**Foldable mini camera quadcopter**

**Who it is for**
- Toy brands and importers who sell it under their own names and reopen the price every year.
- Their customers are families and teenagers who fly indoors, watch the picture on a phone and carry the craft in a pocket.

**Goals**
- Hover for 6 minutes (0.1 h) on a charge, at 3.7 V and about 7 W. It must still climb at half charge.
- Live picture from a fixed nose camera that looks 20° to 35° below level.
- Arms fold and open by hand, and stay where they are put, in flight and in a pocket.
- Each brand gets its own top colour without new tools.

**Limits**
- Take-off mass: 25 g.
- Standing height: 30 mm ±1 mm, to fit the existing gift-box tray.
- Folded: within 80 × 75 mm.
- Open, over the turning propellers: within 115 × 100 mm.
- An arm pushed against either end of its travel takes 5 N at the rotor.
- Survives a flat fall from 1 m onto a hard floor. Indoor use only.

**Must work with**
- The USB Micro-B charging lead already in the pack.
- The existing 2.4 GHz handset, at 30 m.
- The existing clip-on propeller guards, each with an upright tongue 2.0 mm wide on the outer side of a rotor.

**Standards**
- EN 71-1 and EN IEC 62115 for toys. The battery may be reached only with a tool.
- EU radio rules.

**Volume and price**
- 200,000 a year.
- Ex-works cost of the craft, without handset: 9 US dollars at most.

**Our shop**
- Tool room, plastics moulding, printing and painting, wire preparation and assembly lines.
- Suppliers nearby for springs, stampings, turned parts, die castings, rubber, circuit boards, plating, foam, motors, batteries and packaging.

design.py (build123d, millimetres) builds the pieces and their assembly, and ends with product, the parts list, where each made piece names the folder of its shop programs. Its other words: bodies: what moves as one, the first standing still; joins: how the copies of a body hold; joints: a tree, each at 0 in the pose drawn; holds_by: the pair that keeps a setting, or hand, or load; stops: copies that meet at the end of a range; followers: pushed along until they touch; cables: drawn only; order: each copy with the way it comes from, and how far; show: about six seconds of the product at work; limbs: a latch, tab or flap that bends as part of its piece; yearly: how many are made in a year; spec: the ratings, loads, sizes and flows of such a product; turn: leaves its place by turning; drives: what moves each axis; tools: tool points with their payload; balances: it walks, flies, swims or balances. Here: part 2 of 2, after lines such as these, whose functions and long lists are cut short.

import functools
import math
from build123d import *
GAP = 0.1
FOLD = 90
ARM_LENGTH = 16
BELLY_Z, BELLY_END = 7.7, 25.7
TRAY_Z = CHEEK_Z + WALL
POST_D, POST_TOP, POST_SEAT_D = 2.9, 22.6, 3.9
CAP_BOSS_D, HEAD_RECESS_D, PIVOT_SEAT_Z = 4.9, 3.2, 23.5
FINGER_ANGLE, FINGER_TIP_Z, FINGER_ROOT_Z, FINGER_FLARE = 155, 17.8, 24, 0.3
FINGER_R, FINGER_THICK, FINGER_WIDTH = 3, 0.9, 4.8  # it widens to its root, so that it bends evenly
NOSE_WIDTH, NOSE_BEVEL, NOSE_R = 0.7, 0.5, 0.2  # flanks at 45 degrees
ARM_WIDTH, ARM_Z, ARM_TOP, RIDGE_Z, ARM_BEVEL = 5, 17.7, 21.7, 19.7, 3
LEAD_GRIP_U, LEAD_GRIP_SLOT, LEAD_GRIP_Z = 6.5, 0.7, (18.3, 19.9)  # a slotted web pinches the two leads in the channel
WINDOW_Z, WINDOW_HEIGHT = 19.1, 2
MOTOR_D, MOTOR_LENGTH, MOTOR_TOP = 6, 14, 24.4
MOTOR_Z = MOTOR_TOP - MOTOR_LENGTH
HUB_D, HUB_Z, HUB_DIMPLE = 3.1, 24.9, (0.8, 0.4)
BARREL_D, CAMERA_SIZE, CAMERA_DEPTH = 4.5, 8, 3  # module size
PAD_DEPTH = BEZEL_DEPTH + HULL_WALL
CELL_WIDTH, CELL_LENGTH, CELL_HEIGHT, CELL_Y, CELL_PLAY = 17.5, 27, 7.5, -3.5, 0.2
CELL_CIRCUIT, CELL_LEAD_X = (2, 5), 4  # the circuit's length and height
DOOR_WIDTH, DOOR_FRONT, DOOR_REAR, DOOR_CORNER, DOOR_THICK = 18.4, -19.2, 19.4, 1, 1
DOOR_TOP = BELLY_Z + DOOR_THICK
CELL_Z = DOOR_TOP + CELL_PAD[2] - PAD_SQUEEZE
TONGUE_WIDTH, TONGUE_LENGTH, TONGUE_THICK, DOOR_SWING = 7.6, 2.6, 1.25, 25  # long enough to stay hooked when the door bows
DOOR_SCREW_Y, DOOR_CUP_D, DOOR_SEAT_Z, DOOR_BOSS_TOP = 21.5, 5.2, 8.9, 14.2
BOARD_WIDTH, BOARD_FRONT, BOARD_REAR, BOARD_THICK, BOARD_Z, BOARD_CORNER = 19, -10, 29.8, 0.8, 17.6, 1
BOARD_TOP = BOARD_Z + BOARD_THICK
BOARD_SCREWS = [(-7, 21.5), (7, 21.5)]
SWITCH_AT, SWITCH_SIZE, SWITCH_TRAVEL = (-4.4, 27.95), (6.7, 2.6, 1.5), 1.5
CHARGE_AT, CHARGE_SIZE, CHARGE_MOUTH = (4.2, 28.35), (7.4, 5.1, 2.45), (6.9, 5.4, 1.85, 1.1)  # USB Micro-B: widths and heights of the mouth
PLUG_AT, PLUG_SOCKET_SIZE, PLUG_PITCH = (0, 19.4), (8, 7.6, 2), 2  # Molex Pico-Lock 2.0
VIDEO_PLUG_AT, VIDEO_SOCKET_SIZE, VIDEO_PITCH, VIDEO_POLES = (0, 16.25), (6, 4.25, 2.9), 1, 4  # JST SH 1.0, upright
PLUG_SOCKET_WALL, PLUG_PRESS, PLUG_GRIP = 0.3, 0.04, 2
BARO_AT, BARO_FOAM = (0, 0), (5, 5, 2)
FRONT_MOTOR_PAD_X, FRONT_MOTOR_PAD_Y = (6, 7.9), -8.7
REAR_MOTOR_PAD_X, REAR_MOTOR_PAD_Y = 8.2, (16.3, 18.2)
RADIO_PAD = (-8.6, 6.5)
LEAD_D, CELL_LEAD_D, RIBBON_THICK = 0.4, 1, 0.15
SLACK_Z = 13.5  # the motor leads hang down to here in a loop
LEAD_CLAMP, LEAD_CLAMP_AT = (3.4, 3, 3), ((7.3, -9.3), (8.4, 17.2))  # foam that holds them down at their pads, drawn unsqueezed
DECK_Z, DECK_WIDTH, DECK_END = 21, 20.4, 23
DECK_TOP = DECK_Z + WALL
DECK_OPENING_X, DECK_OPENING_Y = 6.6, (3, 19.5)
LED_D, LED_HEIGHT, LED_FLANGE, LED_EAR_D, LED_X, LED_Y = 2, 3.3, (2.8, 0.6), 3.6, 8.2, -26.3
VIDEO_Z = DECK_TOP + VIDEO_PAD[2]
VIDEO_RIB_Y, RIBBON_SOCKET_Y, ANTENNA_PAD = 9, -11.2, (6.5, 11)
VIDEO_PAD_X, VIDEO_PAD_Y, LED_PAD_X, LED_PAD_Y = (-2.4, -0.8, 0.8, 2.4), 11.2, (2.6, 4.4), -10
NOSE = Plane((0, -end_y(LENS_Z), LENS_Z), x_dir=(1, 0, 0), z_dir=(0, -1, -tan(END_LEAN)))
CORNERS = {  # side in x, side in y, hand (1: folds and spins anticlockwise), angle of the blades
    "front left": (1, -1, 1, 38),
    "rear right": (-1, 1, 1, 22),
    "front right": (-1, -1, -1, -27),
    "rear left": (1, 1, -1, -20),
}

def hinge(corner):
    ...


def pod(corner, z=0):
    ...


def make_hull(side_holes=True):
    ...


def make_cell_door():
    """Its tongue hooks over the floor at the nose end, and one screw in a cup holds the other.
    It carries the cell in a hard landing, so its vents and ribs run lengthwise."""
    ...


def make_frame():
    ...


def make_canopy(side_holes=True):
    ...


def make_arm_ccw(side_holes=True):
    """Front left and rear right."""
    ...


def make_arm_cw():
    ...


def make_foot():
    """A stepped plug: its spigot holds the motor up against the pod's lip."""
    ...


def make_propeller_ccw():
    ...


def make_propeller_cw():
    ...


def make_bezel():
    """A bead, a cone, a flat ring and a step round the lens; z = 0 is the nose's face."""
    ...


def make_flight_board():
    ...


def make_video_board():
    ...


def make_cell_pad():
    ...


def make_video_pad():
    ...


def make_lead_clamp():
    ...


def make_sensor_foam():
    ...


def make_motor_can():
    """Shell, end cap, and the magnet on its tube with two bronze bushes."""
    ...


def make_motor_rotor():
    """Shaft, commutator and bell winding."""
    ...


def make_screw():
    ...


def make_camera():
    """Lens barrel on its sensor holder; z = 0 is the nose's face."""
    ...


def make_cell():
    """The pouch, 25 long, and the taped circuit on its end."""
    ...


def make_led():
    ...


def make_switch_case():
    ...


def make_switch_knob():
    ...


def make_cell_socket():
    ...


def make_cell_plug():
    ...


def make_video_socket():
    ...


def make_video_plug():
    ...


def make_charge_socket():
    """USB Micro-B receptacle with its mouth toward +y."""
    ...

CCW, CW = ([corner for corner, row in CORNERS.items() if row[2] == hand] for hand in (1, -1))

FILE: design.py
PLUG_PLACE = Location((*PLUG_AT, BOARD_Z), (180, 0, 0))  # under the board, facing the cell's bay
VIDEO_PLUG_PLACE = Location((VIDEO_PLUG_AT[0], VIDEO_PLUG_AT[1] + VIDEO_SOCKET_SIZE[2] / 2, BOARD_TOP + VIDEO_SOCKET_SIZE[1] / 2), (90, 0, 0))


def propeller_place(corner):
    return Location(pod(corner, HUB_Z).position, (0, 0, CORNERS[corner][3]))


if __name__ == "__main__":
    arm_cw, propeller_cw, screw, led = make_arm_cw(), make_propeller_cw(), make_screw(), make_led()
    can, rotor = make_motor_can(), make_motor_rotor()
    assembly = Compound(children=[
        Location() * make_hull(),  # Hull-1
        Location() * make_frame(),  # Frame-1
        Location() * make_canopy(),  # Canopy-1
        Location() * make_cell_door(),  # Cell door-1
        *[hinge(corner) * make_arm_ccw() for corner in CCW],  # Arm CCW
        *[hinge(corner) * arm_cw for corner in CW],  # Arm CW
        *[pod(corner) * make_foot() for corner in CORNERS],  # Foot
        *[pod(corner, MOTOR_Z) * can for corner in CCW],  # Motor CCW can
        *[pod(corner, MOTOR_Z) * can for corner in CW],  # Motor CW can
        *[pod(corner, MOTOR_Z) * rotor for corner in CCW],  # Motor CCW rotor
        *[pod(corner, MOTOR_Z) * rotor for corner in CW],  # Motor CW rotor
        *[propeller_place(corner) * make_propeller_ccw() for corner in CCW],  # Propeller CCW
        *[propeller_place(corner) * propeller_cw for corner in CW],  # Propeller CW
        *[hinge(corner) * Pos(0, 0, PIVOT_SEAT_Z) * screw for corner in CORNERS],  # Pivot screw
        *[Pos(x, y, BOARD_TOP) * screw for x, y in BOARD_SCREWS],  # Board screw
        Location((0, DOOR_SCREW_Y, DOOR_SEAT_Z), (180, 0, 0)) * screw,  # Door screw-1
        NOSE.location * make_bezel(),  # Lens bezel-1
        NOSE.location * make_camera(),  # Camera-1
        Pos(0, CELL_Y, DOOR_TOP) * make_cell_pad(),  # Cell pad-1
        Pos(0, CELL_Y, CELL_Z) * make_cell(),  # Cell-1
        Pos(0, 0, BOARD_Z) * make_flight_board(),  # Flight board-1
        Pos(*SWITCH_AT, BOARD_TOP) * make_switch_case(),  # Switch case-1
        Pos(SWITCH_AT[0] + SWITCH_TRAVEL / 2, SWITCH_AT[1], BOARD_TOP) * make_switch_knob(),  # Switch knob-1
        Location((*CHARGE_AT, BOARD_Z), (0, 180, 0)) * make_charge_socket(),  # Charging socket-1
        PLUG_PLACE * make_cell_socket(),  # Cell socket-1
        PLUG_PLACE * make_cell_plug(),  # Cell plug-1
        VIDEO_PLUG_PLACE * make_video_socket(),  # Video socket-1
        VIDEO_PLUG_PLACE * make_video_plug(),  # Video plug-1
        Pos(*BARO_AT, DECK_Z - BARO_FOAM[2]) * make_sensor_foam(),  # Sensor foam-1
        *[Pos(side * x, y, DECK_Z - LEAD_CLAMP[2]) * make_lead_clamp() for x, y in LEAD_CLAMP_AT for side in (1, -1)],  # Lead clamp pad
        *[Pos(side * LED_X, LED_Y, DECK_Z) * led for side in (1, -1)],  # Eye LED
        Pos(0, 0, DECK_TOP) * make_video_pad(),  # Video pad-1
        Pos(0, 0, VIDEO_Z) * make_video_board(),  # Video board-1
    ])


# ---------------------------------------------------------------- leads

def point(body, at, way, place=Location()):
    start = (place * Pos(*at)).position
    return [body, [round(v, 3) for v in start], [round(v, 3) for v in ((place * Pos(*(Vector(at) + way))).position - start).normalized()]]


def motor_lead(corner, k):
    """From the motor's base up the rib, through the arm's grip, round the post in the cheek's tray and, with slack, to its pad."""
    sx, sy, hand, _ = CORNERS[corner]
    v, bend, on_pad, in_tray = (0.5 - k) * LEAD_D, 1.5, BOARD_TOP + LEAD_D / 2, TRAY_Z + 0.25
    rising, r = ARM_LENGTH - 3.4, POST_SEAT_D / 2 + 0.43 + v
    on_arm = [((rising + 2 * bend, v, MOTOR_Z), (0, 0, -1)), ((rising + bend, v, MOTOR_Z - bend), (-1, 0, 0)), ((rising, v, MOTOR_Z), (0, 0, 1)),
              ((rising, v, WINDOW_Z - bend), (0, 0, 1)), ((rising - bend, v, WINDOW_Z), (-1, 0, 0)), ((LEAD_GRIP_U - 1, v, WINDOW_Z), (-1, 0, 0)),
              ((2.6 + v / 2, 0.6 + v, ARM_Z + GAP), (-0.6, 0.7, -0.7))]
    in_fork = [((r / 2, 0.87 * r, in_tray), (-0.87, 0.5, 0)), ((-1, r, in_tray), (-1, -0.15, 0)), ((-7.7, r - 1, in_tray + GAP), (-1, -0.1, 0))]
    if sy < 0:
        x, loop, y = FRONT_MOTOR_PAD_X[1 - k], 10 + v, -14.9 + v
        inside = [((loop, y, SLACK_Z + bend), (0, 0, -1)), ((loop, y + bend, SLACK_Z), (0, 1, 0)), ((loop, y + 2 * bend, SLACK_Z + bend), (0, 0, 1)),
                  ((loop - 0.7, y + 2 * bend - 0.3, on_pad - 1), (-0.6, 0.3, 1)), ((x, FRONT_MOTOR_PAD_Y - 1, on_pad), (0, 1, 0)), ((x, FRONT_MOTOR_PAD_Y, on_pad), (0, 1, 0))]
    else:
        x, y = BOARD_WIDTH / 2 + 0.7, REAR_MOTOR_PAD_Y[k]
        inside = [((x - 2 * bend, 14.8 - v, SLACK_Z + bend), (0, 0.2, -1)), ((x - bend, (14.8 + y) / 2, SLACK_Z), (1, 0.6, 0)), ((x, y, SLACK_Z + bend), (0, 0.2, 1)),
                  ((x, y, on_pad - bend + 0.4), (0, 0, 1)), ((x - bend, y, on_pad + 0.4), (-1, 0, 0)), ((REAR_MOTOR_PAD_X - 0.6, y, on_pad), (-1, 0, -0.8))]
    through = [point(body, (at[0], hand * at[1], at[2]), (way[0], hand * way[1], way[2]), hinge(corner)) for body, rows in ((f"{corner} arm", on_arm), ("body", in_fork)) for at, way in rows]
    through += [point("body", (sx * at[0], *at[1:]), (sx * way[0], *way[1:])) for at, way in inside]
    return {"d": LEAD_D, "finish": (("black", "white") if hand > 0 else ("blue", "red"))[k] + " plastic", "through": through}


def lead(d, colour, *rows):
    return {"d": d, "finish": f"{colour} plastic", "through": [point("body", at, way) for at, way in rows]}


def eye_lead(side, k):
    """From an LED's leg, through the deck's front opening, to the underside of the video board."""
    x, pad, z = side * (LED_X + (k - 0.5) * 1.3), side * LED_PAD_X[k], VIDEO_Z - LEAD_D / 2
    leg = DECK_Z - LED_FLANGE[1] - 1
    return lead(LEAD_D, ("black", "red")[k], ((x, LED_Y, leg), (0, 0, -1)), ((x - side * 0.6, LED_Y + 1.8, leg - 1.6), (-side * 0.5, 1, 0)), ((pad, -18, leg), (0, 1, 0.4)),
                ((pad, LED_PAD_Y - 1, z), (0, 1, 0)), ((pad, LED_PAD_Y, z), (0, 1, 0)))


def video_lead(k):
    """From the video board's tail, in an arch, to its plug."""
    pad, pole, z = VIDEO_PAD_X[k], (k - (VIDEO_POLES - 1) / 2) * VIDEO_PITCH, VIDEO_Z + BOARD_THICK + LEAD_D / 2
    y, top, bend, arch = VIDEO_PLUG_AT[1], BOARD_TOP + VIDEO_SOCKET_SIZE[1] + PLUG_GRIP, 1.7, 26.6
    return lead(LEAD_D, ("red", "yellow", "green", "black")[k], ((pad, VIDEO_PAD_Y, z), (0, 1, 0)), ((pad, y - 2 * bend, z + bend), (0, 0, 1)),
                ((pole, y - bend, arch + bend), (0, 1, 0)), ((pole, y, arch), (0, 0, -1)), ((pole, y, top), (0, 0, -1)))


def cell_lead(side):
    """It lies in a loop behind the cell, long enough to be plugged in with the cell out of its bay."""
    x, y, high, bend = side * PLUG_PITCH / 2, PLUG_AT[1] - PLUG_SOCKET_SIZE[1] / 2 - PLUG_GRIP, BOARD_Z - PLUG_SOCKET_SIZE[2] / 2, 3.05
    low, back = high - 2 * bend, y + 1.4
    return lead(CELL_LEAD_D, "red" if side > 0 else "black", ((x, y, high), (0, -1, 0)), ((x, y - bend, high - bend), (0, 0, -1)), ((x, y, low), (0, 1, 0)), ((x, back, low), (0, 1, 0)),
                ((x + side * bend, back + bend, low), (side, 0, 0)), ((x + side * 2 * bend, back, low), (0, -1, 0)), ((side * CELL_LEAD_X, CELL_Y + CELL_LENGTH / 2, low), (-side, -1, 0)))


def ribbon():
    z = VIDEO_Z + BOARD_THICK + 0.5
    rest = lead(RIBBON_THICK, "orange", ((0, -25.3, 22.6), (0, 1, 0.7)), ((0, -18, z), (0, 1, 0)), ((0, RIBBON_SOCKET_Y, z), (0, 1, 0)))
    return {**rest, "through": [point("body", (0, CAMERA_SIZE / 2, 0.2 - PAD_DEPTH - CAMERA_DEPTH), (0, 1, 0), NOSE.location), *rest["through"]]}


def video_antenna():
    """A quarter wave, 30 long, laid round the deck's rear opening."""
    (x, y), z, deck = ANTENNA_PAD, VIDEO_Z + BOARD_THICK + LEAD_D / 2, DECK_TOP + LEAD_D / 2
    side, rear = DECK_OPENING_X + 2, DECK_END - 0.7
    return lead(LEAD_D, "grey", ((x, y, z), (0, 1, 0)), ((x + 0.6, y + 2, z), (0.6, 1, 0)), ((side, rear - 3, deck), (0, 1, 0)), ((side - 3, rear, deck), (-1, 0, 0)),
                ((3 - side, rear, deck), (-1, 0, 0)), ((-side, rear - 3.5, deck), (0, -1, 0)))


def radio_antenna():
    """A quarter wave, 30 long, that rises beside the deck and lies forward in the dome, away from the cell and the other antenna."""
    (x, y), z, side, dome = RADIO_PAD, BOARD_TOP + LEAD_D / 2, -DECK_WIDTH / 2 - 0.5, 26.5
    return lead(LEAD_D, "white", ((x, y, z), (-1, 0, 0)), ((side, y, z + 2), (0, 0, 1)), ((side, y, dome - 3), (0, 0, 1)), ((side + 0.5, y - 3, dome), (0.1, -1, 0)), ((x, y - 22, dome), (0, -1, 0)))


# ---------------------------------------------------------------- product

def copy(piece, corner):
    """The copy of a piece that belongs to a corner; {} in its name stands for the hand."""
    if "{}" not in piece:
        return f"{piece}-{list(CORNERS).index(corner) + 1}"
    hand, group = ("CCW", CCW) if corner in CCW else ("CW", CW)
    return f"{piece.format(hand)}-{group.index(corner) + 1}"


def xyz(place):
    return [round(v, 3) for v in place.position]


def finger_limb(corner):
    """The leaf turns about its root."""
    hand = CORNERS[corner][2]
    turn, middle = hinge(corner) * Rot(0, 0, hand * FINGER_ANGLE), FINGER_R + FINGER_THICK / 2
    ends = [turn * Pos(r, hand * t, z) for r in (FINGER_R, FINGER_R + FINGER_THICK + GAP) for t, z in ((-NOSE_BEVEL - NOSE_WIDTH, FINGER_TIP_Z - GAP), (FINGER_WIDTH - NOSE_BEVEL, ARM_TOP))]
    _, at, axis = point("body", (middle, 0, FINGER_ROOT_Z), (0, -1, 0), turn)
    return {"name": f"{corner} detent", "of": "Frame-1", "box": [[pick(column) for column in zip(*map(xyz, ends))] for pick in (min, max)], "at": at, "axis": axis, "range": [0, 5.5]}


def folds(angle):
    return {f"{corner} hinge": angle for corner in CORNERS}


def spins(angle):
    return {f"{corner} rotor": angle for corner in CORNERS}


PARKED = {"front left rotor": 0, "rear left rotor": -58, "front right rotor": 11, "rear right rotor": -60}  # blades side by side when folded
BLACK, GREY = "#202124 plastic", "#4b4d53 plastic"
MOTOR = "coreless motor 0614 3.7 V 59000 rpm 0.9 A {}"
SWITCH = "slide switch MSK-12C02 SPDT 12 V 50 mA, 3.5 mm knob"
LENS_WAY = [round(v, 4) for v in NOSE.z_dir]

product = {
    "name": "Folding mini camera quadcopter",
    "yearly": 200000,
    "pieces": {
        "Hull": {"folder": "hull", "material": "ABS", "finish": GREY},
        "Frame": {"folder": "frame", "material": "ABS", "finish": BLACK},
        "Canopy": {"folder": "canopy", "material": "ABS", "finish": "#d8121c plastic"},
        "Cell door": {"folder": "cell_door", "material": "ABS", "finish": GREY},
        "Arm CCW": {"folder": "arm_ccw", "material": "PA6", "finish": BLACK},
        "Arm CW": {"folder": "arm_cw", "material": "PA6", "finish": BLACK},
        "Foot": {"folder": "foot", "material": "ABS", "finish": BLACK},
        "Propeller CCW": {"folder": "propeller_ccw", "material": "PA6", "finish": BLACK},
        "Propeller CW": {"folder": "propeller_cw", "material": "PA6", "finish": BLACK},
        "Lens bezel": {"folder": "lens_bezel", "material": "ABS", "finish": "chrome"},
        "Flight board": {"folder": "flight_board", "material": "FR4", "finish": "green plastic"},
        "Video board": {"folder": "video_board", "material": "FR4", "finish": "blue plastic"},
        "Cell pad": {"folder": "cell_pad", "material": "foam", "finish": "black foam"},
        "Video pad": {"folder": "video_pad", "material": "foam", "finish": "black foam"},
        "Sensor foam": {"folder": "sensor_foam", "material": "foam", "finish": "black foam"},
        "Lead clamp pad": {"folder": "lead_clamp_pad", "material": "foam", "finish": "black foam"},
        "Motor CCW can": {"bought": MOTOR.format("CCW"), "material": "steel", "finish": "nickel steel", "grams": 1.7},
        "Motor CCW rotor": {"bought": MOTOR.format("CCW"), "material": "steel", "finish": "steel", "grams": 0.3},
        "Motor CW can": {"bought": MOTOR.format("CW"), "material": "steel", "finish": "nickel steel", "grams": 1.7},
        "Motor CW rotor": {"bought": MOTOR.format("CW"), "material": "steel", "finish": "steel", "grams": 0.3},
        "Pivot screw": {"bought": "TAPPING 1.4x5", "finish": "blackened steel"},
        "Board screw": {"bought": "TAPPING 1.4x5"},
        "Door screw": {"bought": "TAPPING 1.4x5", "finish": "blackened steel"},
        "Camera": {"bought": "camera module OV2640 with JPEG encoder 2.8 V, with 24-way ribbon, necked to 6 wide behind its 5 long plug end", "material": "PC", "finish": "#101014 plastic", "grams": 0.4},
        "Cell": {"bought": "lithium polymer cell 751725 3.7 V 200 mAh 25C with protection circuit", "material": "aluminium", "finish": "aluminium", "grams": 5.3},
        "Cell plug": {"bought": "plug Molex Pico-Lock 205341-0202 6.5 A", "material": "PA6", "finish": "white plastic", "grams": 0.1},
        "Cell socket": {"bought": "header Molex Pico-Lock 205338-0002 6.5 A", "material": "PA6", "finish": "white plastic", "grams": 0.15},
        "Video plug": {"bought": "plug JST SHR-04V-S 1 A", "material": "PA6", "finish": "white plastic", "grams": 0.03},
        "Video socket": {"bought": "header JST BM04B-SRSS-TB 1 A", "material": "PA6", "finish": "white plastic", "grams": 0.08},
        "Charging socket": {"bought": "USB Micro-B socket Amphenol 10118194 5 V 1.8 A", "material": "steel", "finish": "nickel steel", "grams": 0.25},
        "Switch case": {"bought": SWITCH, "material": "steel", "finish": "steel", "grams": 0.08},
        "Switch knob": {"bought": SWITCH, "material": "PA6", "finish": "black plastic", "grams": 0.01},
        "Eye LED": {"bought": "blue-white LED 2 mm 3 V 20 mA", "material": "acrylic", "finish": "#bfe2ff plastic", "grams": 0.03},
    },
    "bodies": {
        "body": ["Hull-1"],
        **{f"{c} arm": [copy("Arm {}", c), copy("Foot", c), copy("Motor {} can", c)] for c in CORNERS},
        **{f"{c} propeller": [copy("Propeller {}", c), copy("Motor {} rotor", c)] for c in CORNERS},
        "knob": ["Switch knob-1"],
    },
    "joins": [
        ["Canopy-1", "Frame-1", "snap"],  # it is pried off at the tail, as the barbs have slopes
        ["Lens bezel-1", "Hull-1", "glue"],
        ["Camera-1", "Hull-1", "glue"],
        ["Cell pad-1", "Cell door-1", "glue"],  # all the foam is self-adhesive tape
        ["Video pad-1", "Frame-1", "glue"],
        ["Video board-1", "Video pad-1", "glue"],
        ["Sensor foam-1", "Frame-1", "glue"],
        *[[copy("Lead clamp pad", c), "Frame-1", "glue"] for c in CORNERS],
        ["Eye LED-1", "Frame-1", "glue"],
        ["Eye LED-2", "Frame-1", "glue"],
        ["Switch case-1", "Flight board-1", "solder"],
        ["Charging socket-1", "Flight board-1", "solder"],
        ["Cell socket-1", "Flight board-1", "solder"],
        ["Video socket-1", "Flight board-1", "solder"],
        ["Cell plug-1", "Cell socket-1", "press"],
        ["Video plug-1", "Video socket-1", "press"],
        *[[copy(a, c), copy(b, c), "press"] for c in CORNERS for a, b in (("Motor {} can", "Arm {}"), ("Foot", "Arm {}"), ("Propeller {}", "Motor {} rotor"))],
    ],
    "joints": [
        *[{"name": f"{c} hinge", "type": "hinge", "on": "body", "moves": f"{c} arm", "at": xyz(hinge(c) * Pos(0, 0, RIDGE_Z)), "axis": [0, 0, CORNERS[c][2]],
           "range": [0, FOLD], "holds_by": [f"{c} detent", copy("Arm {}", c)]} for c in CORNERS],
        *[{"name": f"{c} rotor", "type": "hinge", "on": f"{c} arm", "moves": f"{c} propeller", "at": xyz(pod(c, MOTOR_TOP)), "axis": [0, 0, CORNERS[c][2]]} for c in CORNERS],
        {"name": "power switch", "type": "slide", "on": "body", "moves": "knob", "at": [*SWITCH_AT, BOARD_TOP + SWITCH_SIZE[2] / 2], "axis": [1, 0, 0],
         "range": [-SWITCH_TRAVEL, 0], "holds_by": ["Switch case-1", "Switch knob-1"]},
    ],
    "stops": [
        *[{"joint": f"{c} hinge", "at": at, "between": [copy("Arm {}", c), stop]} for c in CORNERS for at, stop in ((0, "Frame-1"), (FOLD, "Hull-1"))],
        *[{"joint": "power switch", "at": at, "between": ["Switch knob-1", "Switch case-1"]} for at in (-SWITCH_TRAVEL, 0)],
    ],
    "limbs": [finger_limb(c) for c in CORNERS],
    "followers": [{"joint": f"{c} detent", "between": [f"{c} detent", copy("Arm {}", c)], "toward": -1} for c in CORNERS],
    # rated: at full throttle with the propeller on; peak: stalled; speed: unloaded
    "drives": [{"joint": f"{c} rotor", "by": [copy("Motor {} can", c), copy("Motor {} rotor", c)], "rated": 0.0005, "peak": 0.0012, "speed": 354000, "brake": False} for c in CORNERS],
    "tools": [{"on": "Camera-1", "at": xyz(NOSE.location), "payload_kg": 0}],
    "balances": True,
    # Rails, all from the 3.7 V 200 mAh 25C (5 A) cell through its protection circuit and 6.5 A plug: 2 A in a hover, 3.9 A at full throttle.
    #   VBAT, 3.0 to 4.2 V under load, behind the main transistor that the slide switch turns on: motors, converter and regulator. Off cuts all drives.
    #   +3V3, 250 mA and 500 mA in peaks, buck-boost converter on the flight board, which needs only 1.8 V in: video board and eye LEDs.
    #   +2V8, 30 mA, regulator on the flight board: controller, gyro, pressure sensor, radio.
    #   +2V8, 25 mA, and +1V2, 40 mA, regulators on the video board: camera.
    # Each motor: its own transistor, flyback diode and current shunt, and two leads through its hinge. No brakes or encoders.
    #   It takes 0.9 A with its propeller and 2.2 A stalled. The controller reads the four shunts, holds their sum to 4.5 A, and cuts all motors
    #   when one has taken over 1.5 A times the throttle for 0.2 s. While the motors are off, the video board sends two frames a second and sleeps between them.
    # Video board: one plug with supply, serial data, the eye LEDs' signal and ground. Eye LEDs: one transistor there, a resistor and two leads each. Camera: ribbon.
    # Charging socket: 5 V from a USB lead, through the flight board's charger, 200 mA into the cell.
    "cables": [
        *[motor_lead(c, k) for c in CORNERS for k in (0, 1)],
        *[eye_lead(side, k) for side in (1, -1) for k in (0, 1)],
        *[video_lead(k) for k in range(VIDEO_POLES)],
        *[cell_lead(side) for side in (1, -1)],
        ribbon(),
        video_antenna(),
        radio_antenna(),
    ],
    "order": [
        {"put": ["Hull-1"]},
        {"put": ["Lens bezel-1"], "from": LENS_WAY, "travel": 5},
        {"put": ["Camera-1"], "path": [[-3 * v for v in LENS_WAY], [0, 0, 20]]},
        {"group": "flight board", "steps": [
            {"put": ["Flight board-1"]},
            {"put": ["Switch case-1", "Switch knob-1"], "from": [0, 0, 1], "travel": 5},
            {"put": ["Video socket-1"], "from": [0, 0, 1], "travel": 5},
            {"put": ["Charging socket-1", "Cell socket-1"], "from": [0, 0, -1], "travel": 5}]},
        {"put": ["@flight board"], "path": [[0, -2.2, 0], [0, 0, 15]]},
        {"put": ["Board screw-1", "Board screw-2"], "from": [0, 0, 1], "travel": 10},
        *[step for c in CORNERS for step in (
            {"group": f"{c} arm", "steps": [  # the motor's leads are threaded through the pod first, and pressed into the arm's grip
                {"put": [copy("Arm {}", c)]},
                {"put": [copy("Motor {} can", c), copy("Motor {} rotor", c)], "from": [0, 0, -1], "travel": 25},
                {"put": [copy("Foot", c)], "from": [0, 0, -1], "travel": 6}]},
            {"put": [f"@{c} arm"], "from": [0, 0, 1], "travel": 8})],
        # The motors' leads are soldered to the flight board here, with the hull open and no cell in it
        {"group": "frame", "steps": [  # the video board comes with its LEDs, plug and antenna on their leads; the LEDs pass down through the deck's front opening
            {"put": ["Frame-1"]},
            {"put": ["Video pad-1"], "from": [0, 0, 1], "travel": 6},
            {"put": ["Video board-1"], "from": [0, 0, 1], "travel": 6},
            {"put": ["Eye LED-1", "Eye LED-2"], "from": [0, 0, -1], "travel": 6},
            {"put": ["Sensor foam-1", *[copy("Lead clamp pad", c) for c in CORNERS]], "from": [0, 0, -1], "travel": 6}]},
        {"put": ["@frame"], "from": [0, 0, 1], "travel": 12},  # the arms stand open, so that each leaf slides down its cam's lead-in
        {"put": [copy("Pivot screw", c) for c in CORNERS], "from": [0, 0, 1], "travel": 8},
        {"put": ["Video plug-1"], "from": [0, 0, 1], "travel": 4},  # and the camera's ribbon goes into its socket
        {"put": ["Canopy-1"], "from": [0, 0, 1], "travel": 14},
        {"put": [copy("Propeller {}", c) for c in CORNERS], "from": [0, 0, 1], "travel": 8},
        # The cell goes in last, through the belly: first the plug on its leads
        {"put": ["Cell plug-1"], "path": [[0, -5, 0], [0, 0, -15]]},
        {"put": ["Cell-1"], "from": [0, 0, -1], "travel": 15},
        {"group": "door", "steps": [{"put": ["Cell door-1"]}, {"put": ["Cell pad-1"], "from": [0, 0, 1], "travel": 5}]},
        {"put": ["@door"], "turn": {"at": [0, DOOR_FRONT, BELLY_Z], "axis": [-1, 0, 0], "angle": DOOR_SWING}, "path": [[0, 2.1, -1.03], [0, 0, -10]]},
        {"put": ["Door screw-1"], "from": [0, 0, -1], "travel": 8},
    ],
    "show": [
        {"move": {**folds(FOLD), **PARKED, "power switch": -SWITCH_TRAVEL}, "seconds": 1.2},
        {"move": {**folds(0), **spins(0)}, "seconds": 1.2},
        {"move": {"power switch": 0}, "seconds": 0.3},
        {"light": True, "seconds": 0.3},
        {"move": spins(3600), "seconds": 3, "steady": True},
    ],
    "spec": {"size": [None, None, 30], "grams": 25, "volts": 3.7, "watts": 7, "run_hours": 0.1},
}
